We are a university group that studies how machines hold on to real building walls. We need a legged robot that walks up a tiled wall with a dead load, for our own holding and gait experiments.

1. Two robots a year. We will take them apart between tests, so a damaged foot must come off alone.
2. The wall is vertical, of glazed tiles at 245 x 57 mm pitch, with joints 10 and 5 mm wide and 2 mm deep. No drilling, glue or marks. Ridges stand up to 10 mm proud and must be stepped over.
3. Payload 11.5 kg: six barbell plates of 1.5 kg (118 x 21 mm) and one of 2.5 kg (147 x 26 mm), bore 25 mm.
4. At most 25 kg empty, without tether and floor equipment.
5. At every moment of the walk, it holds at least twice its loaded weight against sliding.
6. It climbs 0.2 m a minute and can correct its heading by 10° either way.
7. In any position it stays within 1.3 m along the wall, 1.1 m across and 300 mm off the wall.
8. At the wall's foot we have 24 V DC at 100 A, air at 5 bar, tap water at 2 to 6 bar (3 L/min at most) and a floor drain.
9. The operator's stop must freeze the robot, not drop it. A lockable isolator cuts all electric power.
10. A safety line from a davit 250 mm off the wall catches a fall, with 0.3 m of slack. Allow 2.2 kN on our usual line and 4.6 kN on a stiff one.
11. Water will run over it; the electronics must survive.
12. Parts and outside work: €12,000 a robot.
13. Our workshop has mills, lathes, a router, saws, printers, a welding bay and an electronics bench. Local firms do sheet metal, castings, moulding, grinding, gears, springs, circuit boards and plating.

---

**Holding on across a joint**

At the brief's limits the robot weighs 25 + 11.5 = 36.5 kg, or 358 N. Twice that against sliding, at an assumed wet friction of 0.5, asks for 1,430 N of pull toward the wall.

Air thrust is out. Even 716 N, just enough not to slide, needs an ideal 22 kW through 0.3 m² of rotor, and the site gives 2.4 kW. A plain vacuum cup fails at the joints: at 50 kPa, one open joint of 5 x 2 mm lets in some 100 L/min, and a pump small enough for a foot moves about 13.

So I remove the pressure difference at the rim. A fan spins a ring of water inside each cup, and the pressure climbs through the water from vacuum in the core to atmospheric at the edge. Nothing then drives air through the joint. With water from radius 50 to 67 mm, 36 rev/s gives ½ρω²(R² − r²) = 51 kPa. At 50 kPa the core and half the ring's area pull 50 kPa x 0.011 m² = 550 N a foot. Three feet hold 0.5 x 1,650 = 820 N, 2.3 times the limit weight.

The fan needs about 0.65 N m at 38 rev/s, 155 W, from a direct-drive motor rated at 0.7 N m. That margin is thin. With 30 W of motor loss, six feet, their pumps and valves, and the body draw about 53 A of the 100.

The heat has to leave. A 3 mm aluminium plate under the cup's roof bears on the motor's spigot, and the water washes it. At an estimated 0.5 K/W the housing sits 15 K above the water. A 2.5 mm bleed renews the water at an estimated 2 to 5 mL/s, which the foot's 185 W warm by 9 to 22 K. Fresh water comes through a diaphragm regulator on each foot. Its spring gives 0.273 x (29 − 20.6) = 2.3 N, the supply and the valve take back 1.1 N, and the rest over 1,075 mm² keeps it open up to 1.1 kPa above atmospheric. That only works if the supply is steady, so a reducer holds it at 1 bar.

The foam rim stands 4 mm proud of the cup's hard rim. When the hard rim lands, the 10 mm foam is squeezed by 40 % and the blades still clear the wall by 3 mm.

**Two frames instead of six legs**

Jointed legs would need perhaps eighteen drives, each holding weight at arm's length. I use two three-armed frames, one over the other, with three feet each. One tripod holds while the other lifts, moves and lands. The body needs one slide and one pivot, and it lies flat: the middle plate's face is 233 mm off the wall.

The feet sit on a 355 mm radius. Neighbours' centres are 355 mm apart and close to 265 mm at the end of the 100 mm step, which leaves room for 166 mm cups with their pumps and boxes.

The frames are 20 mm phenolic laminate. Aluminium of equal mass would be about 10 mm thick and carry roughly a quarter less in bending. The laminate routes in-house and doesn't corrode. Slots save mass, and 6 mm holes take the cable ties that hold the barbell plates.

For the lift I compare electric screws with air. Air is on site, and a bought twin-rod cylinder guides the foot as well. Two 20 mm bores with 10 mm rods pull 236 N and push 314 N at 5 bar. A foot's share of the weight, 119 N at the wall, is 130 mm from the cylinder's guides: 15.5 N m, or 79 MPa in the two rods.

The step runs on two 8 mm shafts with four ball bushing blocks. The heavier half is about 20 kg at the limit, so 200 N. A belt would be faster but needs a brake to hold the weight at a stop. A 1 mm lead screw at 36 % efficiency locks itself. With 0.15 N m on it, it gives 2π x 0.15 x 0.36 / 0.001 = 340 N, at 13 mm/s.

The same drive steers. It pushes between the outer frame, 90 mm from the pivot, and the tip of a long triangular carriage. The lever never falls below 87 mm, so it gives over 28 N m. The weight asks for little: even 20 kg standing 90 mm off the pivot and leaning 12° makes 3.7 N m. Sleeves inside the tube stop it at 12° each way, before neighbouring feet meet.

The pivot is a turned housing with two 6005 bearings, 15 mm between centres. The hanging weight asks little of it. The bad case is one inner foot landing alone at the end of the step, 445 mm from the pivot. At 5 bar that is 314 N x 445 mm = 140 N m, or 9.3 kN on each bearing, over its static rating of about 6.5 kN. One throttled valve therefore serves each tripod, so that its feet land together. At 5 bar they would still push 942 N, 90 mm off the pivot. That would put 5.7 kN on each bearing, which is within its rating. But it would also put about 650 N on each of two bushing blocks, over their static rating of about 400 N, and bend the 8 mm shafts by an estimated 1 to 4 mm.

A regulator in the valve island therefore cuts the cylinders' air to 1.6 bar; only the valves' pilots keep 5 bar. Three landing feet then push 301 N. That puts 208 N on a block and leaves 0.5 x (1,650 − 301) = 674 N of hold. A foot that does land alone pushes 100 N: 3.0 kN on each bearing, and 100 x 430 / 86 / 2 + 100 / 4 = 275 N on a block. To lift, each cylinder still pulls 75 N. Much less pressure wouldn't do: with the weight an estimated 140 mm off the wall, the lean presses the outer tripod's one lower foot with 358 x 140 / 530 = 95 N, and 1.6 bar props 100 N. Whether 1.6 bar seats the foam and props the body has to be tested.

**Catching a fall**

A swaged loop of 3 mm wire rope runs behind the top bracket, 150 mm off the wall. At 4.6 kN it pulls 32 mm above the bracket's seat, and the two M5 screws stand 10 mm from the tipping edge: 4.6 x 32 / 10 / 2 = 7.4 kN each. These screws are class 10.9. The outer half pulls its share, about 2.5 kN, through the carriage's tail, which bends at about 1.4 kN.

The top arm's mid-plane is 40 mm below the rope, so the arm bends with 184 N m. I leave out the lightening slots there. Two lengthwise ways for the plate's ties remain, and they leave 50 mm of width: 55 MPa in bending plus 5 in tension. At the rim of the main box's screw hole in that arm I estimate 120 MPa, over the laminate's 100. An energy absorber therefore comes with each robot, to go between sling and line. Its webbing tears at 2.2 kN, which leaves the tail 1.2 kN and that rim 57 MPa. At the limit weight and 0.3 m of slack it tears for 358 x 0.3 / (2,200 − 358) = 0.058 m, and I take one with 0.15 m. Its force and travel have to be drop-tested, wet as well, because the tail bends from about 2.6 kN on the line.

**Lines, boards and the stop**

Power, water, air and control come up one tether, gripped by a post on the inner frame. A fuse box, a valve island and a water manifold hang under that frame. Lines to the outer feet hang in service loops, because both step and steering move them.

Each foot has its own board, and a main board runs the gait. All lie in printed tubs with foam gaskets under clear hoods, and each lead passes a tight hole in a rubber sheet. A stop halts both screws, centres the air valves and brakes only fans without vacuum. Holding feet keep running.

**Building two a year**

That is twelve feet, too few for a mould, so the cost aim settles the cups: printed PETG, sealed with paint. Printing also gives the suction galleries and the regulator's body in one piece. The aim also favours one foot design, one screw drive used twice, and bought cylinders and guides. Brackets are milled; housings, caps and posts are turned with their seats in line; carriage and straps are laser-cut. Gaskets and lead seals are cut from sheet.

Assembly starts with the units under the inner frame, then rails, step actuator, carriage and pivot. Brackets, cylinders and the inner frame's three barbell plates follow, then the outer frame with its steering actuator. Then the feet go on, each in a bent strap, then the other four plates, and the plates' ties come last. Two screws, the water valve's ties and the foot's lines free one again.

**What it meets**

- Single foot removable: met.
- No marks on the wall: to be tested, for foam and water.
- Ridges: missed where one crosses a foot's path. The lift is 20 mm, less 4 mm of foam squeeze: 16 mm, less any sag, which has to be tested. But a 166 mm cup that steps 100 mm must land on the ridge. The regulator's lobe beside the cup stands only 8 mm off the wall and makes the foot 194 mm long. The step has to exceed that plus the ridge's width, with longer shafts and step actuator, and feet further apart. Size, mass and the slide's loads must then be worked out again. How wide are the ridges, and which way do they run?
- Payload: met. All seven plates have a place, and landing puts 208 N on a bushing block that bears about 400 N.
- Mass: met. I budget 17 kg empty and 28.5 kg loaded; a sum by pieces comes nearer 20 kg empty, of the 25 allowed.
- Holding: to be tested, since friction is assumed. By calculation three feet hold 2.3 times the limit weight. While the other three land they hold 674 N, 2.2 times the 309 N of 20 kg and the payload. At the brief's 25 kg empty that would be only 1.9 times, so the empty robot must stay below 22.9 kg. The cups' 0.6 kg of water and the hanging tether, whose copper alone weighs 0.18 kg a metre, count against that: the robot must be weighed, and its height limited to suit. At 5 bar the landing feet would leave 350 N of hold, and the robot could slide.
- Speed: missed. Two strokes take 15.4 s and foot movements 2.7 s. Refilling six cups with 0.1 L each takes 12 s at 3 L/min, and bleed and venting add to that: under 0.2 m a minute. At full bleed refilling takes 30 s: about 0.12 m a minute, and somewhat more with the longer step. Would that do, or can you give over 3 + 1.8 = 4.8 L/min? The reducer, made for 4, and the feet's regulators must then be enlarged to pass it.
- Heading: met, 12° each way for the 10° asked.
- Size: met with the present step, about 1.1 m along the wall at full step with the sling, 0.93 m across at full steering, and 235 mm deep, within 1.3 m, 1.1 m and 300 mm.
- Supply: current met at about 53 A running, and an estimated 84 A with all six fans at peak torque. Air met: the pilots use the 5 bar, the cylinders 1.6. Water: missed at a 2 bar tap. In the tether's 6 mm hose, with a 4 mm bore, 3 L/min loses about 0.55 bar a metre, and the reducer needs 1.5 bar. The hose must be wider, sized for the height. From a 2 bar tap the head alone takes the spare 0.5 bar in 5 m, so a higher climb also needs a booster pump. The bleeds take an estimated 1.8 L/min at most, and the refills take the rest; that is to be tested.
- Stop and isolator: met. Holding through a lost supply: missed. It stops the fans, and then only the line holds the robot. A fused buffer battery ahead of the isolator must bridge that until the robot is down. At 53 A and 0.12 m a minute, each metre of height takes 7.4 Ah. How high will it climb? The battery's size follows from that; its charging and a changeover without a gap have to be worked out.
- Fall: to be tested on both lines, with the absorber, which caps the stiff one at 2.2 kN too. Without it the stiff line bends the carriage's tail and may crack the top arm. Arm, screws and sling need a look after any fall, and a torn absorber must be replaced.
- Water on the electronics: to be tested.
- Cost: not costed, so the €12,000 isn't shown; parts and outside work must be priced before release. Printed cups, repeated feet, the shared drive and bought guides serve it.

The other weak spot is the fan motor's thin torque margin. The torque must be measured on a wet foot before release, and a stronger motor fitted if it comes out over 0.7 N m.

The model that follows has neither the absorber, nor the battery, nor the larger water parts, nor the longer step. We release no robot to you before these are in and the absorber has passed its drop test.

design.py (build123d, millimetres) builds the pieces and their assembly, and ends with product, the parts list, where each made piece names the folder of its shop programs. Part 1 of 4:

FILE: design.py
"""Six-footed wall climber: two three-armed frames that slide and steer on each other, and six water-ring suction feet."""

import functools
import math

from build123d import *


# Names ending in _H are heights off the wall. On a foot, x points away from the hub and z away from the wall.

# ---- Axes
HUB_Z = 560  # hub above the floor
FOOT_R = 355
STEERED = 10
STEER_LIMIT = 12  # each way: stop sleeves end it before neighbouring feet meet, anywhere in the step
STEP_RANGE = (-90, 10)
LIFT = 20
INNER_ARMS, OUTER_ARMS = (90, 210, 330), (150, 270, 30)

# ---- Frames
FRAME_T, ARM_W = 20, 66
INNER_H, OUTER_H = 100, 187
DECK_W, DECK_LOW, DECK_HIGH, DECK_NECK = 136, -157, 108, 155
CROTCH_R, HUB_FILLET, DECK_CORNER = 20, 60, 6
SLOT_W, SLOT_L, SLOT_PITCH, ROW_PITCH, SLOT_END, SLOT_WEB = 8, 44, 50, 14, 306, 4
TOP_SLOT_END, TIE_SLOT = 132, 20
REBATE, LEAD_IN = 2, 0.6  # the brackets' seats, and the chamfer of the spindle's
CLEAR, TIGHT = {3: 3.4, 4: 4.5, 5: 5.5, 6: 6.6}, 0.02  # screws' holes, and how much smaller a pressed part's seat is
TIE_HOLE, ACCESS_HOLE = 6, 14
CHANNEL_W, CHANNEL_DEEP = 6, 9  # ways for the middle plate's ties

# ---- Lift cylinder TN20 x 20 and its brackets
CYL_T, CYL_W, CYL_L, CYL_H = 25, 62, 78, 130
CYL_BORE, CYL_ROD, CYL_PITCH, PISTON_AT, PISTON_L = 20, 10, 28, 30, 16
CYL_HOLES = [(-27, 165), (27, 165), (0, 147), (0, 187)]  # across, off the wall
INNER_SCREWS, OUTER_SCREWS = [*CYL_HOLES[:2], CYL_HOLES[3]], CYL_HOLES[:3]  # three of them on each bracket
CYL_PORTS_H, CYL_GROOVE = (160, 198), 3
CYL_SINK = 7.5  # the screws' heads lie under the groove's floor
CYL_NOTCH_D, CYL_NOTCH = 9, 3.5  # the two outer counterbores break out of the narrow sides
LIFT_SWITCH = (4.5, CYL_GROOVE, 26)  # reports the foot up and down
LIFT_SWITCH_H = CYL_H + PISTON_AT + (PISTON_L + LIFT - LIFT_SWITCH[2]) / 2  # centred on the piston's travel
END_PLATE = (22, 60, 10)
ARM_L = FOOT_R - CYL_T / 2
BRACKET_T, BRACKET_CORNER, INNER_BRACKET_L, OUTER_BRACKET_L = 20, 8, 77, 64
BRACKET_R = ARM_L - BRACKET_T / 2
BRACKET_SCREW_Y, BRACKET_THREAD = 18, 15
SHANK_ROOM = 9  # a counterbore for the plain part of the cylinder's screws
DOWEL_D, DOWEL_L, DOWEL_HOLE = 4, 16, 10
POCKET_Y, POCKET_W, POCKET_FROM, POCKET_RIM, POCKET_DEEP, POCKET_R = 13, 16, 24, 7, 15, 4.5
INNER_ROOT_H, OUTER_ROOT_H = INNER_H + FRAME_T - REBATE, OUTER_H + REBATE

# ---- Safety sling: a swaged loop of wire rope through the top bracket takes a fall; the clips only stow its spare ends, and the eye parks the hook
EYE_H, EYE_R, EYE_OUT = 140, 7, 11
EYE_D, EYE_THREAD, EYE_TAPPED, EYE_DRILLED = 6, 8, 9.5, 11.5
HOOK_WIRE, HOOK_L, HOOK_R = 4, 30, (6.5, 9)
ROPE_D, SLING_H, SLING_TOP, SLING_LEAN = 3, 150, 155, -27  # the loop lies over the lifted pump motor
ROPE_WAY_D, ROPE_WAY_SUNK, ROPE_WAY_R = 5, 5.5, 10.5  # a cross hole, and a groove round each back corner of the bracket
ROPE_WAY_Y = ARM_W / 2 + ROPE_WAY_D / 2 + 0.5 - ROPE_WAY_R  # where the grooves begin to bend
FERRULE, FERRULES_X = (12, 9.5, 6.5), (22, 40)  # the lap splice
ENDS_AT, ENDS_TURN, ENDS_L, CLIPS_AT = (-35, -46, 135), -100, 56, (4, 25)

# ---- Step slide: SK8 supports and SC8UU blocks
SHAFT_D, SHAFT_X, SHAFT_FROM, SHAFT_L = 8, 45, -150, 250
SK_W, SK_T, SK_BASE, SK_CENTRE, SK_TOP, SK_HOLES = 42, 14, 6, 20, 32.8, 32
BLOCK, BLOCK_HOLES, BLOCK_Y = (34, 30, 22), (24, 18), (-28, 58)
SHAFT_H = INNER_H + FRAME_T + SK_CENTRE
SUPPORT_Y = (SHAFT_FROM + SK_T / 2, SHAFT_FROM + SHAFT_L - SK_T / 2)
BUMPER_T, SHIM_T = 3, 3
SWITCH, SWITCH_X, SWITCH_Y, SWITCH_HOLES = (28, 8, 8), 33, (-128, 78), (-10, -2)  # end switches
CARRIAGE_H, CARRIAGE_T = SHAFT_H + BLOCK[2] / 2 + SHIM_T, 6
CARRIAGE_W, CARRIAGE_LOW, CARRIAGE_SHOULDER, TAIL_W = 124, -50, 92, 18
CARRIAGE_WINDOWS = [(-32, 96, 27, 20, 20), (-4, 96, 27, 30, 24), (-24, 134, 27, 30, 26), (-30, 176, 27, 24, 16), (-42, 216, 18, 16, 12)]  # left, low, height, width below and above
WINDOW_CORNER = 5
CARRIAGE_EDGE = 0.3  # every cut edge is broken, on both faces

# ---- Rod actuators; lengths run from the rear pin
STEP_H, STEP_PINS = 137, ((0, 130), (0, -138))
STEER_H, STEER_R, STEER_TIP = 173.5, 90, (-53, 276)
TUBE_D, TUBE_WALL, TUBE_FROM, TUBE_TO = 22, 1.5, 11, {"step": 240, "steer": 207}
TUBE_BORE = TUBE_D - 2 * TUBE_WALL
EYE_SCREWS_AT, DRIVE_SCREWS_AT, TUBE_HOLE = 16, 113, 3.2
TUBE_LEAD, TUBE_SLOT, MOTOR_CABLE_D = 27, 6, 3  # the slot is open to the rear, so that the tube slides on past the lead
ROD_D, ROD_WALL, ROD_NOSE, ROD_THREAD, ROD_L = 12, 1.5, 10, 12, {"step": 126, "steer": 97}  # from the nut to the front pin
PIN_D, TANG_T, TANG_BACK, TANG_TO, PLUG_L = 8, 12, -8, 8, 10
COLLAR_D, COLLAR_FROM, COLLAR_TO, BUSH_D = 25, -9, 7, 14  # from the tube's end
DRIVE_FROM, DRIVE_TO, LEAD_D, LEAD, LEAD_TO, NUT_L, NUT_STUD = 22, 118, 6, 1, 236, 12, 10
STOP_L = 19.7  # a sleeve on each side of the steering's nut
PIN_BASE_D, PIN_BORE, STEP_POST, STEER_POST = 15, 5.1, (10.5, 24), (7, 20)  # heights of base and journal

# ---- Steering pivot, with two 6005 bearings
PIVOT_D, PIVOT_FLANGE_T = 116, 6
PIVOT_BEARING = (25, 47, 12)
PIVOT_H, PIVOT_GAP = 157, 3  # underside of the lower bearing, and room between the two
PIVOT_BOSS_D, PIVOT_PILOT_D, PIVOT_SCREW_R = 60, 56, 45
SPINDLE_D, SPINDLE_T, SPINDLE_SUNK, SPINDLE_SCREW_R, SPINDLE_THREAD = 70, 8, 7, 28, 15
RING_SEAT_D, PIVOT_WASHER_T = 31, 4.5  # what bears on the inner rings
PIVOT_HOLE_D = PIVOT_PILOT_D + 0.2
PIVOT_STACK = 2 * PIVOT_BEARING[2] + PIVOT_GAP
PIVOT_SEAT = CARRIAGE_H + CARRIAGE_T - PIVOT_H
SPINDLE_TOP = OUTER_H + SPINDLE_SUNK - PIVOT_H

# ---- Suction chamber
CUP_R, CUP_H, CUP_SHOULDER = 83, 34, 14
RIM_H = 4  # the hard rim meets the wall when the foam is squeezed by 40 %
FOAM_OD, FOAM_ID, FOAM_T = 160, 140, 10
ROOM_R, ROOM_H = 67, 24
BED_T = 0.75  # the motor's spigot stands proud of the roof by the sealant's bed, so that the cooling plate bears on it alone
ROOF_H = ROOM_H + BED_T
LUG_W, LUG_T, LUG_H, STRAP_SCREW_H = 26, 14, 50, 42
PORT_D, PORT_L, SUCTION_AT, VENT_AT, SENSE_AT = 5, 7, (-28, 30), (2, 42), (-31, -27)
# Two galleries in the roof lead these ports to the dry core behind the fan's disc; the water ring's face stays outside r = 42
MOUTH_R, MOUTH_TURNS, MOUTH_D, GALLERY_DEEP = 24.5, (133, 221), 4, 2  # suction and vent, sensor
# The water ring washes a plate under the roof, which takes the motor's 30 W from the housing's spigot at about 0.5 K/W
COOLER_D, COOLER_T, COOLER_BORE, COOLER_SCREW_R, COOLER_THREAD = 126, 3, 14.5, 15, 8
BLEED_D, BLEED_TURN, BLEED_H = 2.5, 210, 17
PILOT_D = 2.3  # for 2.9 mm screws in plastics
GEAR_TURN = 18  # the pump and the board's box stand turned by this
PAD_H, PAD = 38, (34, 64)
DRAIN_AT = (63, 62)

# ---- Strap
STRAP_W, STRAP_T, STRAP_SPAN, STRAP_H, STRAP_LOW, STRAP_BEND = 22, 4, 162, 90, 35, 4
STRAP_HOLE_Y = 22
EAR_X, EAR_Y, EAR_W = 38, -45, 18  # carries a lever connector

# ---- Fan and its motor
FAN_D, FAN_LOW, FAN_TOP, BLADES, BLADE_T, BLADE_ROOT_R = 130, 7, 19.5, 12, 2.5, 8
FAN_DISC_D, FAN_DISC, FAN_WINDOW_D, FAN_WINDOW_R, FAN_BOSS_D = 68, 2, 5, 20, 20  # past the disc the blades are open both ways, and turn all the water
FAN_HUB_SQUARE, FAN_HUB_LOW, FAN_COLLAR_D, FAN_HUB_TOP = 9, 10, 13, 21.5  # the screw clamps only this metal hub
FAN_HUB_BORE, SHAFT_FLATS = 5, 4.9  # a square drive, with 0.05 a side for the scatter of mill and broach
FAN_SHAFT_D, FAN_NOSE_D, FAN_THREAD, ROTOR_BORE, ROTOR_COLLAR_D = 8, 7, 9, 12, 15
ROTOR_SEAT_D = ROTOR_BORE - 0.03  # the rotor slips on and is bonded
TRACK_D, TRACK_H, TRACK_CONE = 7.94, (23.8, 30.5), 15  # the seal's track passes the bearing untouched, and its cone opens the lip
FAN_BEARING, BEARINGS_H, SEAL = (8, 22, 7), (31, 65), (8, 16, 5)
MOTOR_D, SPIGOT_D, HOUSING_H, MOTOR_H, MOTOR_SCREW_R = 62, 40, 71, 75, 28
CAP_SPIGOT_H, CAP_BOSS_D = 68, 28  # the upper bearing's boss stands inside the winding
STATOR_D, STATOR_BORE, STATOR_H, STATOR_L, WINDING_D, WINDING_L = 50, 30, 43, 20, 46, 4
ORING, ORING_H, ORING_GROOVE = (37, 2), 29, 2.65
WAVE_T, FAN_WASHER = 0.6, (3.2, 15, 1)
MOTOR_LEAD_H, PHASE_D, PHASE_PITCH = 65.5, 3.5, 6  # three phases of 2.5 mm2 and the sensors' lead, two in each notch
NOTCH_TURNS, NOTCH_W, NOTCH_H = (-110, -70), 12, 62  # open to the housing's rim, so that the stator goes in with its leads
MOTOR_GROMMET = (NOTCH_W + 1.5, HOUSING_H - NOTCH_H + 1.2, 4)  # the notch's sides and the cap squeeze it round the leads

# ---- Water regulator
REG_X, LOBE_R, LOBE_LOW, LOBE_H = -78, 33, 12, 39
WELL_D, WELL_H, FEED_H, CORE_D, CORE_L = 44, 32, 18, 6, 10
INLET_H, INLET_TURN, INLET_R, INLET_BOSS_D, GALLERY_D = 19, 100, 35, 13, 3
DIAPHRAGM_D, DIAPHRAGM_T, DISC_D, DISC_T = 50, 0.5, 30, 1
CLAMP_RING_T, DIAPHRAGM_SEAT = 1.5, 1.7  # the bonnet squeezes ring and diaphragm by 15 %
BONNET_D, BONNET_T, BONNET_STEP_D, BONNET_STEP, BONNET_DOME_D, BONNET_L, BONNET_SCREW_R = 64, 6, 50, 11, 45, 25, 28.5
BONNET_SEAM = 0.6
REG_CAP_D, REG_CAP_L, REG_DISH_D, REG_DISH = 25, 12, 17, 0.8  # screwed hard down, it stays 4 mm under the arm when the foot lifts
REG_THREAD_D, REG_THREAD_L, BONNET_THREAD, RELIEF_W, RELIEF_D = 20, 10, 8, 2, 18.4
ADJUSTER_D, ADJUSTER_L, ADJUSTER_KEY, ADJUSTER_TAPPED, KEY_HOLE_D = 12, 10, 6, 8, 7.5  # a hollow screw, captive in the cap
# At 0.273 N/mm the spring gives 2.3 N. The supply's 1 bar on the core's seat and the core's own spring take 1.1 N;
# the rest is 1.1 kPa on the diaphragm's 1075 mm2, and 2 mm of the adjuster each way set 0.6 to 1.6 kPa
SPRING_D, SPRING_WIRE, SPRING_COILS, SPRING_FREE, SPRING_L, CORE_SEAT_D = 9, 0.6, 7, 29, 20.6, 3.6
DIAPHRAGM_H = LOBE_H - DIAPHRAGM_SEAT
DISC_H = DIAPHRAGM_H + DIAPHRAGM_T
ADJUSTER_H = DISC_H + DISC_T + SPRING_L

# ---- Units on a foot
PUMP, PUMP_AT, PUMP_MOTOR_Y, PUMP_MOTOR_D, PUMP_MOTOR_L = (38, 70, 38), (56, 2), -15, 37, 44
PUMP_TIES_Y, PUMP_PEGS_Y, PUMP_BARBS_X, PUMP_BARB_UP = (7, 17), (-24, 26), (-8, 7), 4
PUMP_TAG_R, PUMP_TAG_UP = 12.5, 1.5  # the tags are bent flat and sleeved
COIL, COIL_H, COIL_FOOT, VALVE_PORT_H, VALVE_PORT_X, VALVE_TIES_H = (26, 28, 26), 48, 6, 25, 23, (55.5, 62.5, 69.5)
YOKE_T, TERMINAL_UP = 1.5, 2.5
VALVE_Y = STRAP_SPAN / 2 + COIL_FOOT + COIL[1] / 2
ESC, ESC_AT = (44, 22, 9), (0, -48)
FILTER_D, FILTER_T = 15, 6
HOLDER, HOLDER_AT = (24, 8, 10), (18, -14)  # the board's fuse, on the hood
LEVER_BLOCK, LEVER_PITCH, LEVER_ENTRY = (20.5, 17, 11), 5, 4
FITTING_L, WATER_FITTING_L, COLLET_L, BARB_L = 16, 18, 4, 12
TIE_W, TIE_T = 3.6, 1.2

BOARD_T, BOARD_CORNER = 1.6, 3
TRAY_T, POST_H, TRAY_RIM_H, BOX_WALL, BOX_RIM, PLUG_ROOM, BOX_CORNER = 2.4, 8, 18, 3, 3.5, 9.5, 5
HOOD_T, HOOD_EDGE, HOOD_TOP, MAIN_HOOD_TOP = 2.4, 2, 27, 29
GASKET_T, GASKET_SEAT = 3, 2  # soft foam, all round the rim; ear on ear, the hood squeezes it by a third
BOX_EAR_OUT, BOX_EAR_PILOT, POST_PILOT = 4, 11, 6  # the hood's screws stand outside the gasket, and the board's in blind holes
RUBBER_T, SEAL_LAP, LEAD_PLAY, LEAD_GRIP = 2, 3, 0.8, 0.4  # each lead passes a hole in the wall, and a tight one in the rubber sheet over it
PLUG_UP, POST_D, HOOD_LOW, SENSE_TUBE_D, SENSE_HOLE_D = POST_H + BOARD_T + 2.5, 7, TRAY_RIM_H + GASKET_SEAT, 5, 7
BREATHER_AT, BREATHER_HOLE_D, BREATHER = (-24, -10), 3, (10, 0.3)  # keeps the inside at the air's pressure, which the vacuum sensor compares with
SEAL_WASHER = {3: (3.2, 7, 0.5), 4: (4.3, 9, 0.8)}  # nylon, under the screws in the trays' floors
FOOT_BOARD, FOOT_BOX_AT = (54, 40), (60, -59)
FOOT_BOX = (FOOT_BOARD[0] + 2 * PLUG_ROOM, FOOT_BOARD[1] + 2 * BOX_RIM)
FOOT_POSTS, FOOT_FIXINGS, SENSOR_AT = [(0, -15.5), (0, 15.5)], [(-27, 12), (-27, 0), (-15, 14)], (-12, 1)
MAIN_BOARD, MAIN_BOX_Y = (104, 62), 169
MAIN_BOX = tuple(v + 2 * PLUG_ROOM for v in MAIN_BOARD)
MAIN_POSTS, MAIN_FIXINGS = [(x, y) for x in (-46, 46) for y in (-25, 25)], [(-24, 0), (24, 0)]
FOOT_EARS, MAIN_EARS = ([(x, s * (size[1] / 2 + BOX_EAR_OUT)) for x in (-at, at) for s in (-1, 1)] for size, at in ((FOOT_BOX, 28), (MAIN_BOX, 42)))
# Each wall with plugs, by the way that it faces; each plug's place along it, and the size of its lead (two wires share a glue-lined sleeve)
FOOT_WALLS = {(1, 0): {"power": (-10, 3.6), "bus": (0, 3), "pump": (10, 3.6)},
              (-1, 0): {"fan": (-13.2, 2.5), "water": (-4.2, 3.4), "vent": (2.9, 3.4), "lift": (12, 2.5)}}
MAIN_WALLS = {(0, -1): {"step": (-28, MOTOR_CABLE_D), "foot 4": (-12, 3), "foot 3": (-1, 3), "foot 2": (10, 3)},
              (0, 1): {"low end": (-32, 2.5), "high end": (-22, 2.5), "foot 5": (-12, 3), "steer": (1, MOTOR_CABLE_D), "foot 6": (14, 3), "foot 1": (25, 3)},
              (-1, 0): {"power": (-15, 6), "valves": (-3.5, 3), "tether": (10.5, 4)}}

# ---- Units under the inner frame: size, place along the deck, screw distance
ISLAND, ISLAND_Y, ISLAND_SCREWS, ISLAND_OUT = (112, 40, 30), 32, 36, 12
FUSES, FUSES_Y, FUSES_SCREWS, FUSES_OUT, FUSES_LID, MAIN_FEED_AT = (48, 68, 26), -40, 54, 4, 4, (-15, 24)
MANIFOLD, MANIFOLD_Y, MANIFOLD_SCREWS, MANIFOLD_OUT = (36, 44, 20), -104, 22, 8
REDUCER_AF, REDUCER_L, REDUCER_STUD, REDUCER_PORT = 17, 26, 7, (20, 33)  # on the manifold's inlet, so that neither tap nor height moves the regulators' setting
GUIDE_R, GUIDE, GUIDE_WALL, GUIDE_SCREWS = {"inner frame": 160, "outer frame": 205}, (10, 34, 19), 3, 44  # harness guides
TETHER_AT, TETHER_TURN, TETHER_UP, TETHER_POST, TETHER_BORE, TETHER_SCREWS = (108, -48), -50, 22, (14, 32, 38), 26, 22
TETHER_LIP_D, TETHER_LIP = 23, 2  # the grip bears on this lip when the tether pulls
TETHER_LINES = {"plus": (7, 0, 7), "minus": (7, -5.5, 0), "water": (6, 5, -0.5), "air": (4, 4.5, -6.5), "control": (4, -1, -7)}  # diameter, across, up
TETHER_HANG, TETHER_TIED = [(184, -505, 274), (184, -452.5, 241), (184, -400, 208), (150, -297, 176), (145, -265, 173), (130, -169, 164)], (1, 4)
ISOLATOR, ISOLATOR_AT, TETHER_PLUG, PLUG_AT, POLE_PITCH = (56, 70, 44), (172, -403, 0), (46, 64, 21), (172, -530, 0), 21  # on the floor
STOP_BOX, STOP_AT, STOP_BUTTON_Y, KEYS_Y, KEY_PITCH = (68, 150, 44), (300, -511, 0), 41, -32, 24  # the operator's pendant
COUPLING_D, COUPLING_L, COUPLINGS_AT = {"water": 20, "air": 14}, 40, {"water": (214, -385), "air": (236, -385)}  # neither fits the other's socket

# ---- Test load
SMALL_PLATE, LARGE_PLATE, PLATE_BORE = (118, 21, 10, 42), (147, 26, 12, 44), 25  # diameter, thickness, rim, hub
PLATE_SINK = 5
PLATE_R = {90: 228, 150: 236, 210: 236, 270: 258, 330: 240, 30: 224}
PLATE_TIES = {90: 60, 150: 60, 210: 120, 270: 120, 330: 120, 30: 60}  # each way from the arm
MIDDLE_TIES = (75, 120)
TIE_R = 12.3


# ---------------------------------------------------------------- Sketching
def polar(r, angle, across=0):
    c, s = math.cos(math.radians(angle)), math.sin(math.radians(angle))
    return (r * c - across * s, r * s + across * c)


def ring(r, count, first=0):
    return [polar(r, first + 360 * k / count) for k in range(count)]


def grid(x, y):
    return [(i * x / 2, j * y / 2) for i in (-1, 1) for j in (-1, 1)]


def corners(points):
    """Each corner as its points: one if sharp, two if chamfered (a third value above 0), three on an arc if rounded (below 0)."""
    out = []
    for before, here, after in zip([points[-1], *points], points, [*points[1:], points[0]]):
        p = Vector(here[:2])
        if len(here) == 2:
            out.append([p])
            continue
        a, b = (Vector(before[:2]) - p).normalized(), (Vector(after[:2]) - p).normalized()
        half, size = math.acos(a.dot(b)) / 2, abs(here[2])
        if here[2] > 0:
            out.append([p + a * size, p + b * size])
        else:
            leg = size / math.tan(half)
            out.append([p + a * leg, p + (a + b).normalized() * (size / math.sin(half) - size), p + b * leg])
    return out


def outline(points, plane=Plane.XY):
    """A face inside the corners."""
    parts, edges = corners(points), []
    for here, after in zip(parts, [*parts[1:], parts[0]]):
        if len(here) > 1:
            edges.append(Edge.make_line(*here) if len(here) == 2 else Edge.make_three_point_arc(*here))
        if (after[0] - here[-1]).length > 1e-6:
            edges.append(Edge.make_line(here[-1], after[0]))
    return plane * Face(Wire(edges))


def half_section(points):
    """A face of (radius, z) corners, to revolve about Z."""
    return outline(points, Plane.XZ)


UP = (Align.CENTER, Align.CENTER, Align.MIN)
DOWN = (Align.CENTER, Align.CENTER, Align.MAX)


def facing(origin, way):
    return Plane(origin=origin, z_dir=way)


# ---------------------------------------------------------------- Frames
def arm_tip(angle):
    return [polar(ARM_L, angle, -ARM_W / 2), polar(ARM_L, angle, ARM_W / 2)]


def tie_places(angle):
    return [tuple(Vector(polar(PLATE_R[angle], angle)) + Vector(polar(TIE_R - TIE_T / 2, angle + s * PLATE_TIES[angle])))[:2] for s in (-1, 1)]


def arm_holes(arms, guided, guide_r):
    return {"bracket": (CLEAR[5], [polar(BRACKET_R, a, s * BRACKET_SCREW_Y) for a in arms for s in (-1, 1)]),
            "dowel": (DOWEL_D, [polar(BRACKET_R, a) for a in arms]),
            "tie": (TIE_HOLE, [p for a in arms for p in tie_places(a)]),
            "guide": (4, [polar(guide_r, a, s * GUIDE_SCREWS / 2) for a in guided for s in (-1, 1)])}


SUPPORT_SCREWS = [(s * SHAFT_X + t * SK_HOLES / 2, y) for y in SUPPORT_Y for s in (-1, 1) for t in (-1, 1)]
UNIT_SCREWS = {"island": [(s * ISLAND_SCREWS / 2, ISLAND_Y) for s in (-1, 1)], "fuses": [(0, FUSES_Y + s * FUSES_SCREWS / 2) for s in (-1, 1)],
               "manifold": [(s * MANIFOLD_SCREWS / 2, MANIFOLD_Y) for s in (-1, 1)], "tray": [(y, MAIN_BOX_Y + x) for x, y in MAIN_FIXINGS]}
TETHER_HOLES = [tuple(Vector(TETHER_AT) + Vector(polar(0, TETHER_TURN, s * TETHER_SCREWS / 2)))[:2] for s in (-1, 1)]
STEER_PIN = polar(STEER_R, OUTER_ARMS[2])
INNER_GUIDED, OUTER_GUIDED = INNER_ARMS[1:], OUTER_ARMS[::2]
INNER_HOLES = {**arm_holes(INNER_ARMS, INNER_GUIDED, GUIDE_R["inner frame"]), "support": (5, SUPPORT_SCREWS), "post": (5, [STEP_PINS[0]]), "unit": (4, sum(UNIT_SCREWS.values(), [])),
               "switch": (3, [(SWITCH_X + x, y) for y in SWITCH_Y for x in SWITCH_HOLES]), "access": (ACCESS_HOLE, [STEP_PINS[1]]),
               "tether": (CLEAR[4], TETHER_HOLES)}
OUTER_HOLES = {**arm_holes(OUTER_ARMS, OUTER_GUIDED, GUIDE_R["outer frame"]), "spindle": (CLEAR[5], ring(SPINDLE_SCREW_R, 6, 30)), "post": (5, [STEER_PIN]),
               "middle tie": (TIE_HOLE, [polar(TIE_R - TIE_T / 2, a) for a in MIDDLE_TIES])}
CHANNEL_TO = {75: 58, 120: 76}


def slot_rows(arms, holes, free):
    """Staggered slots along each arm, as (centre, length between centres, angle). They stop short of holes, of the next arm's rows and of where free() says no."""
    slots, spots = [], [(p, d / 2 + SLOT_W / 2 + SLOT_WEB) for d, places in holes.values() for p in places]
    for angle in arms:
        for row in range(-10, 10):
            across = (row + 0.5) * ROW_PITCH
            for end in range(SLOT_END + row % 2 * SLOT_PITCH // 2, 0, -SLOT_PITCH):
                runs = [[]]
                for r in range(end - SLOT_L + SLOT_W, min(end, SLOT_END) + 1):
                    p = polar(r, angle, across)
                    own = r * math.sin(math.pi / 3) - abs(across) / 2 > (SLOT_W + SLOT_WEB) / 2 + 1
                    if own and free(p, across) and all(math.dist(p, q) > room for q, room in spots):
                        runs[-1].append(r)
                    else:
                        runs.append([])
                if len(run := max(runs, key=len)) > SLOT_W:
                    slots.append((polar((run[0] + run[-1]) / 2, angle, across), run[-1] - run[0], angle))
    return slots


def inner_slots():
    rim = SLOT_W / 2 + 2 * SLOT_WEB
    on_deck = lambda x, y: abs(x) < DECK_W / 2 - rim and SUPPORT_Y[0] + SK_T < y < SUPPORT_Y[1] - SK_T
    tie_ways = [((x, y + TIE_SLOT / 2), TIE_SLOT, INNER_ARMS[0]) for x, y in tie_places(INNER_ARMS[0])]
    return tie_ways + slot_rows(INNER_ARMS, INNER_HOLES, lambda p, across: p[1] < TOP_SLOT_END and (abs(across) < ARM_W / 2 - SLOT_W or on_deck(*p)))


def outer_slots():
    off_channels = lambda p: all(math.dist(p, polar(r, a)) > SLOT_W + SLOT_WEB for a, to in CHANNEL_TO.items() for r in range(0, to, 4))
    return slot_rows(OUTER_ARMS, OUTER_HOLES, lambda p, across: abs(across) < ARM_W / 2 - SLOT_W and math.hypot(*p) > SPINDLE_D / 2 + SLOT_W + SLOT_WEB and off_channels(p))


def inner_outline():
    half, slope, rise = DECK_W / 2, math.tan(math.radians(30)), ARM_W / 2 / math.cos(math.radians(30))
    right = [(half, DECK_LOW, -DECK_CORNER), (half, -half * slope - rise, -CROTCH_R), *arm_tip(INNER_ARMS[2]), (half, -half * slope + rise, -CROTCH_R),
             (half, DECK_HIGH, -CROTCH_R), (ARM_W / 2, DECK_NECK, -CROTCH_R), (ARM_W / 2, ARM_L)]
    return outline([*right, *((-p[0], *p[1:]) for p in reversed(right))])


def outer_outline():
    return outline([p for a in sorted(OUTER_ARMS) for p in (*arm_tip(a), (*polar(ARM_W / 2 / math.sin(math.pi / 3), a + 60), -HUB_FILLET))])


def frame(edge, arms, holes, slots, seat_side):
    """A slotted plate from z = 0, with the brackets' rebates on top (seat_side 1) or underneath (-1)."""
    with BuildPart() as part:
        extrude(edge, FRAME_T, dir=(0, 0, 1))
        with BuildSketch():
            for centre, length, angle in slots:
                with Locations(centre):
                    SlotCenterToCenter(length, SLOT_W, rotation=angle)
            for d, places in (spec for kind, spec in holes.items() if kind != "dowel"):
                with Locations(*places):
                    Circle(d / 2)
        extrude(amount=FRAME_T, mode=Mode.SUBTRACT)
        with Locations(*(Location((*polar(ARM_L, a), FRAME_T * (seat_side > 0)), a) for a in arms)):
            Box(2 * BRACKET_T, 2 * ARM_W, 2 * REBATE, mode=Mode.SUBTRACT)
        with Locations(*((x, y, FRAME_T * (seat_side > 0)) for x, y in holes["dowel"][1])):  # blind, so that the dowels are captive
            Cylinder(DOWEL_D / 2, 2 * (REBATE + DOWEL_HOLE), mode=Mode.SUBTRACT)
    return part.part


def make_inner_frame():
    return frame(inner_outline(), INNER_ARMS, INNER_HOLES, inner_slots(), 1)


def make_outer_frame():
    with BuildPart() as part:
        add(frame(outer_outline(), OUTER_ARMS, OUTER_HOLES, outer_slots(), -1))
        revolve(half_section([(0, 0), (SPINDLE_D / 2 + LEAD_IN, 0), (SPINDLE_D / 2, LEAD_IN), (SPINDLE_D / 2, SPINDLE_SUNK), (0, SPINDLE_SUNK)]), Axis.Z, mode=Mode.SUBTRACT)
        with BuildSketch():
            for angle, to in CHANNEL_TO.items():
                start = TIE_R - TIE_T / 2
                with Locations(polar((start + to) / 2, angle)):
                    SlotCenterToCenter(to - start, CHANNEL_W, rotation=angle)
        extrude(amount=CHANNEL_DEEP, mode=Mode.SUBTRACT)
    return part.part


INNER_BRACKET_HOLES = [(y, h - INNER_ROOT_H) for y, h in INNER_SCREWS]
OUTER_BRACKET_HOLES = [(y, OUTER_ROOT_H - h) for y, h in OUTER_SCREWS]
ROPE_WAY_AT = Vector(0, SLING_H - INNER_ROOT_H, BRACKET_T - ROPE_WAY_SUNK)


def bracket_outline(length):
    return outline([(-ARM_W / 2, 0), (ARM_W / 2, 0), (ARM_W / 2, length, -BRACKET_CORNER), (-ARM_W / 2, length, -BRACKET_CORNER)])


def bracket_pockets(length):
    """Centre and size of each pocket."""
    return [((s * POCKET_Y, (POCKET_FROM + length - POCKET_RIM) / 2), (POCKET_W, length - POCKET_RIM - POCKET_FROM)) for s in (-1, 1)]


def bracket(length, holes):
    """Its root is y = 0, and the cylinder lies on z = 0."""
    with BuildPart() as part:
        extrude(bracket_outline(length), BRACKET_T, dir=(0, 0, 1))
        with BuildSketch(Plane.XY.offset(BRACKET_T)):
            for centre, size in bracket_pockets(length):
                with Locations(centre):
                    RectangleRounded(*size, POCKET_R)
        extrude(amount=-POCKET_DEEP, mode=Mode.SUBTRACT)
        with Locations(*holes):  # M4 for the cylinder
            Hole(4 / 2)
            Cylinder(CLEAR[4] / 2, SHANK_ROOM, align=UP, mode=Mode.SUBTRACT)
        with Locations(*(facing((s * BRACKET_SCREW_Y, 0, BRACKET_T / 2), (0, -1, 0)) for s in (-1, 1))):
            Cylinder(5 / 2, BRACKET_THREAD, align=DOWN, mode=Mode.SUBTRACT)
            Cylinder(4.2 / 2, BRACKET_THREAD + 3, align=DOWN, mode=Mode.SUBTRACT)
        with Locations(facing((0, 0, BRACKET_T / 2), (0, -1, 0))):
            Cylinder((DOWEL_D - TIGHT) / 2, DOWEL_HOLE, align=DOWN, mode=Mode.SUBTRACT)
    return part.part


def make_inner_bracket():
    with BuildPart() as part:
        add(bracket(INNER_BRACKET_L, INNER_BRACKET_HOLES))
        with Locations(facing((-ARM_W / 2, EYE_H - INNER_ROOT_H, BRACKET_T / 2), (-1, 0, 0))):  # M6 for the safety eye
            Cylinder(EYE_D / 2, EYE_TAPPED, align=DOWN, mode=Mode.SUBTRACT)
            Cylinder(5 / 2, EYE_DRILLED, align=DOWN, mode=Mode.SUBTRACT)
        # The sling's way: open grooves in the outer walls, and a hole in the middle rib that keeps it captive
        for side in (-1, 1):
            bend = ROPE_WAY_AT + Vector(side * ROPE_WAY_Y, 0, 0)
            with BuildSketch(Plane(origin=bend, x_dir=(0, 0, 1), z_dir=(-side, 0, 0))) as groove:
                SlotCenterPoint((ROPE_WAY_R / 2, 0), (0, 0), ROPE_WAY_D)
            extrude(amount=ROPE_WAY_Y - POCKET_Y, mode=Mode.SUBTRACT)
            revolve(groove.sketch, Axis(bend - Vector(0, 0, ROPE_WAY_R), (0, side, 0)), 90, mode=Mode.SUBTRACT)
        with Locations(facing(ROPE_WAY_AT, (1, 0, 0))):
            Cylinder(ROPE_WAY_D / 2, 2 * POCKET_Y, mode=Mode.SUBTRACT)
    return part.part


def make_outer_bracket():
    return bracket(OUTER_BRACKET_L, OUTER_BRACKET_HOLES)


# ---------------------------------------------------------------- Carriage and pivot
BLOCKS_AT = [(s * SHAFT_X, y) for y in BLOCK_Y for s in (-1, 1)]
BLOCK_SCREWS = [(x + i, y + j) for x, y in BLOCKS_AT for i, j in grid(*BLOCK_HOLES)]
PIVOT_SCREWS = ring(PIVOT_SCREW_R, 6)
CARRIAGE_TAPPED = [*PIVOT_SCREWS, STEP_PINS[1], STEER_TIP]
SINK_D = {3: 6.9, 4: 9, 6: 13.5}  # for ISO 10642 heads


def carriage_outline():
    half, tail, end, tip = CARRIAGE_W / 2, TAIL_W / 2, STEP_PINS[1][1] - TAIL_W / 2, STEER_TIP[1] + 32
    return outline([(-half, CARRIAGE_LOW, -4), (-tail, CARRIAGE_LOW, -10), (-tail, end, -8), (tail, end, -8), (tail, CARRIAGE_LOW, -10), (half, CARRIAGE_LOW, -4),
                    (half, CARRIAGE_SHOULDER, -20), (-half, tip, -8.5)])


def carriage_windows():
    return [outline([(*p, -WINDOW_CORNER) for p in ((x, y), (x + below, y), (x + above, y + high), (x, y + high))]) for x, y, high, below, above in CARRIAGE_WINDOWS]


def make_carriage():
    with BuildPart() as part:
        extrude(carriage_outline(), CARRIAGE_T, dir=(0, 0, 1))
        Hole(PIVOT_HOLE_D / 2)
        extrude(carriage_windows(), CARRIAGE_T, dir=(0, 0, 1), mode=Mode.SUBTRACT)
        chamfer(part.faces().filter_by(Plane.XY).edges(), CARRIAGE_EDGE)
        with Locations(*CARRIAGE_TAPPED):
            Hole(5 / 2)
        with Locations(*((x, y, CARRIAGE_T) for x, y in BLOCK_SCREWS)):
            CounterSinkHole(CLEAR[4] / 2, SINK_D[4] / 2, counter_sink_angle=90)
    return part.part


def make_block_shim():
    with BuildPart() as part:
        with BuildSketch():
            RectangleRounded(*BLOCK[:2], 2)
            with Locations(*grid(*BLOCK_HOLES)):
                Circle(CLEAR[4] / 2, mode=Mode.SUBTRACT)
        extrude(amount=SHIM_T)
    return part.part


def pivot_housing_profile():
    """Outside and inside, each from z low to z high; z = 0 is the lower bearing's underside."""
    seat, width, low, top = (PIVOT_BEARING[1] - TIGHT) / 2, PIVOT_BEARING[2], -1, PIVOT_STACK + 1
    return ([(PIVOT_PILOT_D / 2, low, 0.5), (PIVOT_PILOT_D / 2, PIVOT_SEAT), (PIVOT_D / 2, PIVOT_SEAT, 0.5), (PIVOT_D / 2, PIVOT_SEAT + PIVOT_FLANGE_T, 1),
             (PIVOT_BOSS_D / 2, PIVOT_SEAT + PIVOT_FLANGE_T, -2), (PIVOT_BOSS_D / 2, top, 1)],
            [(seat, low, 0.5), (seat, width), (seat - 2.5, width), (seat - 2.5, width + PIVOT_GAP), (seat, width + PIVOT_GAP), (seat, top, 0.5)])


def turned(profile):
    outside, inside = profile
    return half_section([*outside, *reversed(inside)])


def make_pivot_housing():
    with BuildPart() as part:
        revolve(turned(pivot_housing_profile()), Axis.Z)
        with Locations(*PIVOT_SCREWS):
            Hole(CLEAR[5] / 2)
    return part.part


def pivot_spindle_profile():
    journal, low, flange = PIVOT_BEARING[0] / 2 + 0.003, 0.3, SPINDLE_TOP - SPINDLE_T
    return ([(journal, low, 0.8), (journal, PIVOT_STACK), (RING_SEAT_D / 2, PIVOT_STACK), (RING_SEAT_D / 2, flange), (SPINDLE_D / 2 - 0.03, flange, 0.5), (SPINDLE_D / 2 - 0.03, SPINDLE_TOP, 0.8)],
            [(3, low), (3, low + SPINDLE_THREAD), (2.5, low + SPINDLE_THREAD), (2.5, SPINDLE_TOP)])


def make_pivot_spindle():
    with BuildPart() as part:
        revolve(turned(pivot_spindle_profile()), Axis.Z)
        with Locations(*OUTER_HOLES["spindle"][1]):
            Hole(5 / 2)
    return part.part


def sleeve_profile(outer, bore, length):
    return [(outer / 2, 0, 0.3), (outer / 2, length, 0.3)], [(bore / 2, 0), (bore / 2, length)]


def pivot_spacer_profile():
    return sleeve_profile(RING_SEAT_D, PIVOT_BEARING[0] + 0.2, PIVOT_GAP)


def make_pivot_spacer():
    with BuildPart() as part:
        revolve(turned(pivot_spacer_profile()), Axis.Z)
    return part.part


def pivot_washer_profile():
    return sleeve_profile(RING_SEAT_D, CLEAR[6], PIVOT_WASHER_T)


def make_pivot_washer():
    with BuildPart() as part:
        revolve(turned(pivot_washer_profile()), Axis.Z)
        with Locations((0, 0, PIVOT_WASHER_T)):
            CounterSinkHole(CLEAR[6] / 2, SINK_D[6] / 2, counter_sink_angle=90)
    return part.part


# ---------------------------------------------------------------- Rod actuator: along z from its rear pin, which lies along x
def tube_slot(start):
    """The way of the motor's lead, seen from +y: z runs along x."""
    half, end = TUBE_SLOT / 2, TUBE_LEAD + TUBE_SLOT / 2
    return [(start, -half), (end, -half, -half), (end, half, -half), (start, half)]


ON_SLOT = Plane(origin=(0, TUBE_BORE / 2, 0), x_dir=(0, 0, 1), z_dir=(0, 1, 0))


def actuator_tube(end):
    with BuildPart() as part:
        with BuildSketch(Plane.XY.offset(TUBE_FROM)):
            Circle(TUBE_D / 2)
            Circle(TUBE_BORE / 2, mode=Mode.SUBTRACT)
        extrude(amount=end - TUBE_FROM)
        with Locations(facing((0, 0, EYE_SCREWS_AT), (1, 0, 0)), facing((0, 0, DRIVE_SCREWS_AT), (0, 1, 0))):
            Hole(TUBE_HOLE / 2)
        extrude(outline(tube_slot(0), ON_SLOT), 2 * TUBE_WALL, both=True, mode=Mode.SUBTRACT)
    return part.part


def make_actuator_tube():
    return actuator_tube(TUBE_TO["steer"])


def make_step_tube():
    return actuator_tube(TUBE_TO["step"])


def make_tube_grommet():
    """Fills the slot; a knife cut lets the lead into its hole."""
    with BuildPart() as part:
        extrude(outline(tube_slot(TUBE_FROM)), RUBBER_T, dir=(0, 0, 1))
        with Locations((TUBE_LEAD, 0)):
            Hole(MOTOR_CABLE_D / 2)
    return part.part


def actuator_eye_profile():
    plug, end = TUBE_BORE / 2 - 0.1, TUBE_FROM + PLUG_L
    return [(TUBE_D / 2, TANG_BACK, 2), (TUBE_D / 2, TUBE_FROM), (plug, TUBE_FROM), (plug, end, 0.6)], [(0, TANG_BACK), (0, end)]


def make_actuator_eye():
    with BuildPart() as part:
        revolve(turned(actuator_eye_profile()), Axis.Z)
        with Locations(*((s * (TANG_T + TUBE_D) / 2, 0, TANG_TO) for s in (-1, 1))):
            Box(TUBE_D, 2 * TUBE_D, TUBE_D, align=DOWN, mode=Mode.SUBTRACT)
        with Locations(Plane.YZ):
            Hole(PIN_D / 2)
        with Locations(facing((0, 0, EYE_SCREWS_AT), (1, 0, 0))):
            Hole(3 / 2)
    return part.part


def actuator_collar_profile():
    seat = TUBE_D / 2 + 0.05
    return ([(COLLAR_D / 2, COLLAR_FROM, 0.3), (COLLAR_D / 2, COLLAR_TO, 1)], [(seat, COLLAR_FROM, 0.3), (seat, 0), (BUSH_D / 2, 0), (BUSH_D / 2, COLLAR_TO, 0.3)])


def make_actuator_collar():
    with BuildPart() as part:
        revolve(turned(actuator_collar_profile()), Axis.Z)
    return part.part


def push_rod(length):
    """z = 0 bears on the nut."""
    with BuildPart() as part:
        with BuildSketch():
            Circle(ROD_D / 2)
            Circle(ROD_D / 2 - ROD_WALL, mode=Mode.SUBTRACT)
        extrude(amount=length + ROD_NOSE)
        Cylinder(10 / 2, ROD_THREAD, align=UP, mode=Mode.SUBTRACT)  # M10 x 1
        with Locations(facing((0, 0, length), (1, 0, 0))):
            Hole(PIN_D / 2)
    return part.part


def make_push_rod():
    return push_rod(ROD_L["step"])


def make_steer_rod():
    return push_rod(ROD_L["steer"])


def stop_sleeve_profile():
    return sleeve_profile(TUBE_BORE - 0.2, ROD_D + 1, STOP_L)


def make_stop_sleeve():
    with BuildPart() as part:
        revolve(turned(stop_sleeve_profile()), Axis.Z)
    return part.part


def post_profile(base, top):
    """An M5 screw clamps the post on its plate, and the screw's head keeps the actuator's eye on the journal."""
    journal = PIN_D / 2 - 0.04
    return [(PIN_BASE_D / 2, 0, 0.3), (PIN_BASE_D / 2, base, 0.3), (journal, base), (journal, top, 0.3)], [(PIN_BORE / 2, 0), (PIN_BORE / 2, top)]


def make_step_post():
    with BuildPart() as part:
        revolve(turned(post_profile(*STEP_POST)), Axis.Z)
    return part.part


def make_steer_post():
    with BuildPart() as part:
        revolve(turned(post_profile(*STEER_POST)), Axis.Z)
    return part.part


# ---------------------------------------------------------------- Foot: z = 0 is the face of the foam
GEAR = Rot(0, 0, GEAR_TURN)
ON_PUMP = GEAR * Pos(*PUMP_AT, PAD_H)
ON_FOOT_BOX = GEAR * Pos(*FOOT_BOX_AT, CUP_H)
MOTOR_SCREWS = ring(MOTOR_SCREW_R, 4)
COOLER_SCREWS = ring(COOLER_SCREW_R, 3, 60)
MOUTHS = [polar(MOUTH_R, a) for a in MOUTH_TURNS]
NOTCHES = [Plane(origin=(*polar(STATOR_D / 2 + 1, a), NOTCH_H), x_dir=polar(1, a + 90), z_dir=polar(1, a)) for a in NOTCH_TURNS]
BLEED = facing((*polar(CUP_R, BLEED_TURN), BLEED_H), polar(1, BLEED_TURN))
BONNET_SCREWS = ring(BONNET_SCREW_R, 4, 45)
LUG_Y = STRAP_SPAN / 2 - STRAP_T
INLET = Location(facing(Vector(REG_X, 0, INLET_H) + Vector(polar(INLET_R, INLET_TURN)), polar(1, INLET_TURN)))


def galleries():
    with BuildSketch() as sketch:
        for port, to in ((VENT_AT, SUCTION_AT), (SUCTION_AT, MOUTHS[0]), (SENSE_AT, MOUTHS[1])):
            SlotCenterPoint((Vector(port) + Vector(to)) / 2, to, PORT_D)
    return sketch.sketch

def make_chamber():
    ways = galleries()
    with BuildPart() as part:
        revolve(half_section([(0, RIM_H), (CUP_R, RIM_H), (CUP_R, CUP_H, -CUP_SHOULDER), (0, CUP_H)]), Axis.Z)
        # Lobe: the regulator's body and reservoir
        with Locations((REG_X, 0, LOBE_LOW)):
            Cylinder(LOBE_R, LOBE_H - LOBE_LOW, align=UP)
        with Locations(INLET):
            Cylinder(INLET_BOSS_D / 2, INLET_BOSS_D, align=DOWN)
        # Lugs, each with a ledge under the strap's end
        for side in (-1, 1):
            with Locations((0, side * (LUG_Y - LUG_T / 2), ROOM_H)):
                Box(LUG_W, LUG_T, LUG_H - ROOM_H, align=UP)
            with Locations((0, side * LUG_Y, ROOM_H - 6)):
                Box(LUG_W, 2 * STRAP_T, STRAP_LOW - ROOM_H + 6, align=UP)
        # Pump pad with two pegs, and the ear for the exhaust
        with Locations(ON_PUMP):
            Box(*PAD, PAD_H - ROOM_H, align=DOWN)
            with Locations(*((0, y) for y in PUMP_PEGS_Y)):
                Cylinder(2, 3, align=UP)
        with BuildSketch(Plane.XY.offset(CUP_H)):
            with Locations(GEAR):
                SlotCenterPoint(tuple(0.9 * v for v in DRAIN_AT), DRAIN_AT, 12)
        extrude(amount=-8)
        # Fan room and the foam's groove
        revolve(half_section([(0, 0), (ROOM_R, 0), (ROOM_R, ROOF_H, -2), (0, ROOF_H)]), Axis.Z, mode=Mode.SUBTRACT)
        revolve(half_section([(FOAM_ID / 2, 0), (FOAM_OD / 2, 0), (FOAM_OD / 2, FOAM_T), (FOAM_ID / 2, FOAM_T)]), Axis.Z, mode=Mode.SUBTRACT)
        with Locations((0, 0, CUP_H)):
            CounterSinkHole(SPIGOT_D / 2, SPIGOT_D / 2 + 1, counter_sink_angle=60)
            with Locations(*MOTOR_SCREWS):
                Hole(4 / 2, 7.5)
            with Locations(SUCTION_AT, VENT_AT, SENSE_AT, GEAR * Pos(*DRAIN_AT)):
                Hole(PORT_D / 2 + 0.1)
        extrude(Pos(0, 0, ROOF_H) * ways, GALLERY_DEEP, mode=Mode.SUBTRACT)
        # Water way: inlet, gallery, valve core, well, feed to the rim of the fan room, bleed
        with Locations((REG_X, 0, LOBE_H)):
            CounterBoreHole(WELL_D / 2, DIAPHRAGM_D / 2 + 0.4, DIAPHRAGM_SEAT, LOBE_H - WELL_H)
            Hole(CORE_D / 2 + 0.1, LOBE_H - INLET_H + GALLERY_D)
            with Locations(*BONNET_SCREWS):
                Hole(PILOT_D / 2, 10.5)
        with Locations((-ROOM_R, 0, WELL_H)):
            Hole(PORT_D / 2, WELL_H - FEED_H)
        with Locations(INLET):
            Hole(6 / 2, 9)
            Hole(GALLERY_D / 2, INLET_R)
        with Locations(BLEED):
            Hole(BLEED_D / 2, CUP_R - ROOM_R + 1)
        with Locations(*(facing((0, s * LUG_Y, STRAP_SCREW_H), (0, s, 0)) for s in (-1, 1))):
            Cylinder(6 / 2, 10, align=DOWN, mode=Mode.SUBTRACT)
        with Locations(*(ON_FOOT_BOX * Pos(*p) for p in FOOT_FIXINGS)):
            Hole(PILOT_D / 2, 7.5)
        with Locations(*(ON_PUMP * Pos(0, y, CUP_H - PAD_H) for y in PUMP_TIES_Y)):  # tunnels for the pump's ties
            Box(PAD[0] + 2, TIE_W + 1, 2, align=UP, mode=Mode.SUBTRACT)
    return part.part


def make_foam_ring():
    with BuildPart() as part:
        with BuildSketch():
            Circle(FOAM_OD / 2)
            Circle(FOAM_ID / 2, mode=Mode.SUBTRACT)
        extrude(amount=FOAM_T)
    return part.part


def make_cooling_plate():
    """z = 0 lies on the motor's spigot, and z points to the wall."""
    with BuildPart() as part:
        Cylinder(COOLER_D / 2, COOLER_T, align=UP)
        Hole(COOLER_BORE / 2)
        with Locations(*((x, -y) for x, y in MOUTHS)):
            Hole(MOUTH_D / 2)
        with Locations(*((x, y, COOLER_T) for x, y in COOLER_SCREWS)):
            CounterSinkHole(CLEAR[3] / 2, SINK_D[3] / 2, counter_sink_angle=90)
    return part.part


def make_fan():
    with BuildPart() as part:
        with BuildSketch(Plane.XY.offset(FAN_TOP)):
            Circle(FAN_DISC_D / 2)
            with Locations(*ring(FAN_WINDOW_R, BLADES, 180 / BLADES)):
                Circle(FAN_WINDOW_D / 2, mode=Mode.SUBTRACT)
        extrude(amount=-FAN_DISC)
        with BuildSketch(Plane.XY.offset(FAN_TOP)):
            with PolarLocations((FAN_D / 2 + BLADE_ROOT_R) / 2, BLADES):
                Rectangle(FAN_D / 2 - BLADE_ROOT_R, BLADE_T)
            Circle(FAN_D / 2, mode=Mode.INTERSECT)
        extrude(amount=FAN_LOW - FAN_TOP)
        with Locations((0, 0, FAN_TOP)):
            Cylinder(FAN_BOSS_D / 2, FAN_TOP - FAN_HUB_LOW - 0.2, align=DOWN)
            Box(FAN_HUB_SQUARE + 0.2, FAN_HUB_SQUARE + 0.2, FAN_TOP, align=DOWN, mode=Mode.SUBTRACT)
    return part.part


def fan_hub_outline():
    return outline([(*polar(FAN_HUB_SQUARE / 2, a, FAN_HUB_SQUARE / 2), -1) for a in range(0, 360, 90)])


def make_fan_hub():
    with BuildPart() as part:
        with Locations((0, 0, FAN_TOP)):
            Cylinder(FAN_COLLAR_D / 2, FAN_HUB_TOP - FAN_TOP, align=UP)
        extrude(Pos(0, 0, FAN_HUB_LOW) * fan_hub_outline(), FAN_TOP - FAN_HUB_LOW, dir=(0, 0, 1))
        Box(FAN_HUB_BORE, FAN_HUB_BORE, FAN_HUB_TOP, align=UP, mode=Mode.SUBTRACT)
    return part.part


def fan_shaft_profile():
    journal, low, top, shoulder = FAN_SHAFT_D / 2 + 0.002, FAN_HUB_LOW + 0.3, BEARINGS_H[1] + FAN_BEARING[2] + 0.5, BEARINGS_H[0] + FAN_BEARING[2]
    nose, track, seat, collar = FAN_NOSE_D / 2, TRACK_D / 2, ROTOR_SEAT_D / 2, STATOR_H - 1
    cone = TRACK_H[0] - (track - nose) / math.tan(math.radians(TRACK_CONE))
    return ([(nose, low, 0.5), (nose, cone), (track, TRACK_H[0]), (track, TRACK_H[1]), (journal, TRACK_H[1] + 0.2), (journal, shoulder), (seat, shoulder), (seat, collar - 3),
             (ROTOR_COLLAR_D / 2, collar - 3), (ROTOR_COLLAR_D / 2, collar), (seat, collar), (seat, BEARINGS_H[1], 0.4), (journal, BEARINGS_H[1]), (journal, top, 0.5)],
            [(1.5, low), (1.5, low + FAN_THREAD), (1.25, low + FAN_THREAD), (1.25, low + FAN_THREAD + 2.25), (0, low + FAN_THREAD + 3), (0, top)])


def make_fan_shaft():
    with BuildPart() as part:
        revolve(turned(fan_shaft_profile()), Axis.Z)
        with PolarLocations((SHAFT_FLATS + FAN_SHAFT_D) / 2, 4):
            Box(FAN_SHAFT_D, FAN_SHAFT_D, FAN_HUB_TOP, align=UP, mode=Mode.SUBTRACT)
    return part.part


def motor_housing_profile():
    """The lower bearing slips in from above and is bonded; the seal is pressed in last, from below."""
    spigot, seat, floor, room = SPIGOT_D / 2 - 0.1, FAN_BEARING[1] / 2 + 0.015, BEARINGS_H[0] + FAN_BEARING[2], WINDING_D / 2 + 0.5
    return ([(spigot, ROOM_H, 0.8), (spigot, CUP_H), (MOTOR_D / 2, CUP_H, 0.5), (MOTOR_D / 2, HOUSING_H, 0.3)],
            [(SEAL[1] / 2, ROOM_H, 0.5), (SEAL[1] / 2, BEARINGS_H[0] - 0.6), (9.5, BEARINGS_H[0] - 0.6), (9.5, BEARINGS_H[0]), (seat, BEARINGS_H[0]),
             (seat, floor, 0.4), (room, floor), (room, STATOR_H), (STATOR_D / 2, STATOR_H), (STATOR_D / 2, HOUSING_H, 0.4)])


def make_motor_housing():
    with BuildPart() as part:
        revolve(turned(motor_housing_profile()), Axis.Z)
        low, high = ORING_H - ORING_GROOVE / 2, ORING_H + ORING_GROOVE / 2
        revolve(half_section([(ORING[0] / 2, low), (SPIGOT_D, low), (SPIGOT_D, high), (ORING[0] / 2, high)]), Axis.Z, mode=Mode.SUBTRACT)
        with Locations(*((x, y, HOUSING_H) for x, y in MOTOR_SCREWS)):
            Hole(CLEAR[3] / 2)
        with Locations(*NOTCHES):
            Box(NOTCH_W, HOUSING_H, MOTOR_D / 4, align=(Align.CENTER, Align.MIN, Align.CENTER), mode=Mode.SUBTRACT)
        with Locations(*((x, y, ROOM_H) for x, y in COOLER_SCREWS)):
            Cylinder(3 / 2, COOLER_THREAD, align=UP, mode=Mode.SUBTRACT)
            Cylinder(2.5 / 2, COOLER_THREAD + 2, align=UP, mode=Mode.SUBTRACT)
    return part.part


def make_motor_grommet():
    """y = 0 lies on the notch's floor; it is slid over two leads before the stator goes in."""
    with BuildPart() as part:
        Box(*MOTOR_GROMMET, align=(Align.CENTER, Align.MIN, Align.MIN))
        with Locations((0, MOTOR_LEAD_H - NOTCH_H)), GridLocations(PHASE_PITCH, 0, 2, 1):
            Hole(PHASE_D / 2)
    return part.part


def motor_cap_profile():
    spigot, low, floor = STATOR_D / 2 - 0.02, BEARINGS_H[1], BEARINGS_H[1] + FAN_BEARING[2] + WAVE_T
    return ([(CAP_BOSS_D / 2, low, 0.3), (CAP_BOSS_D / 2, CAP_SPIGOT_H), (spigot, CAP_SPIGOT_H, 0.5), (spigot, HOUSING_H), (MOTOR_D / 2, HOUSING_H, 0.3), (MOTOR_D / 2, MOTOR_H, 0.3)],
            [(FAN_BEARING[1] / 2, low, 0.4), (FAN_BEARING[1] / 2, floor), (8, floor), (8, floor + 1), (0, floor + 1), (0, MOTOR_H)])


def make_motor_cap():
    with BuildPart() as part:
        revolve(turned(motor_cap_profile()), Axis.Z)
        with Locations(*((x, y, MOTOR_H) for x, y in MOTOR_SCREWS)):
            Hole(CLEAR[3] / 2)
    return part.part


def make_strap():
    out, inside = STRAP_SPAN / 2, LUG_Y
    with BuildPart() as part:
        extrude(outline([(-out, STRAP_LOW), (-inside, STRAP_LOW), (-inside, STRAP_H - STRAP_T, -STRAP_BEND), (inside, STRAP_H - STRAP_T, -STRAP_BEND), (inside, STRAP_LOW), (out, STRAP_LOW),
                         (out, STRAP_H, -STRAP_BEND - STRAP_T), (-out, STRAP_H, -STRAP_BEND - STRAP_T)], Plane.YZ), STRAP_W / 2, both=True)
        extrude(outline([(0, EAR_Y - EAR_W / 2), (EAR_X, EAR_Y - EAR_W / 2, -2), (EAR_X, EAR_Y + EAR_W / 2, -2), (0, EAR_Y + EAR_W / 2)], Plane.XY.offset(STRAP_H)), STRAP_T, dir=(0, 0, -1))
        with Locations(*((0, s * STRAP_HOLE_Y, STRAP_H) for s in (-1, 1)), facing((0, 0, STRAP_SCREW_H), (0, 1, 0))):
            Hole(CLEAR[5] / 2)
    return part.part


def make_diaphragm():
    with BuildPart() as part:
        Cylinder(DIAPHRAGM_D / 2, DIAPHRAGM_T, align=UP)
    return part.part


def make_diaphragm_ring():
    with BuildPart() as part:
        Cylinder(DIAPHRAGM_D / 2, CLAMP_RING_T, align=UP)
        Hole(WELL_D / 2)
    return part.part


def make_diaphragm_disc():
    with BuildPart() as part:
        Cylinder(DISC_D / 2, DISC_T, align=UP)
    return part.part
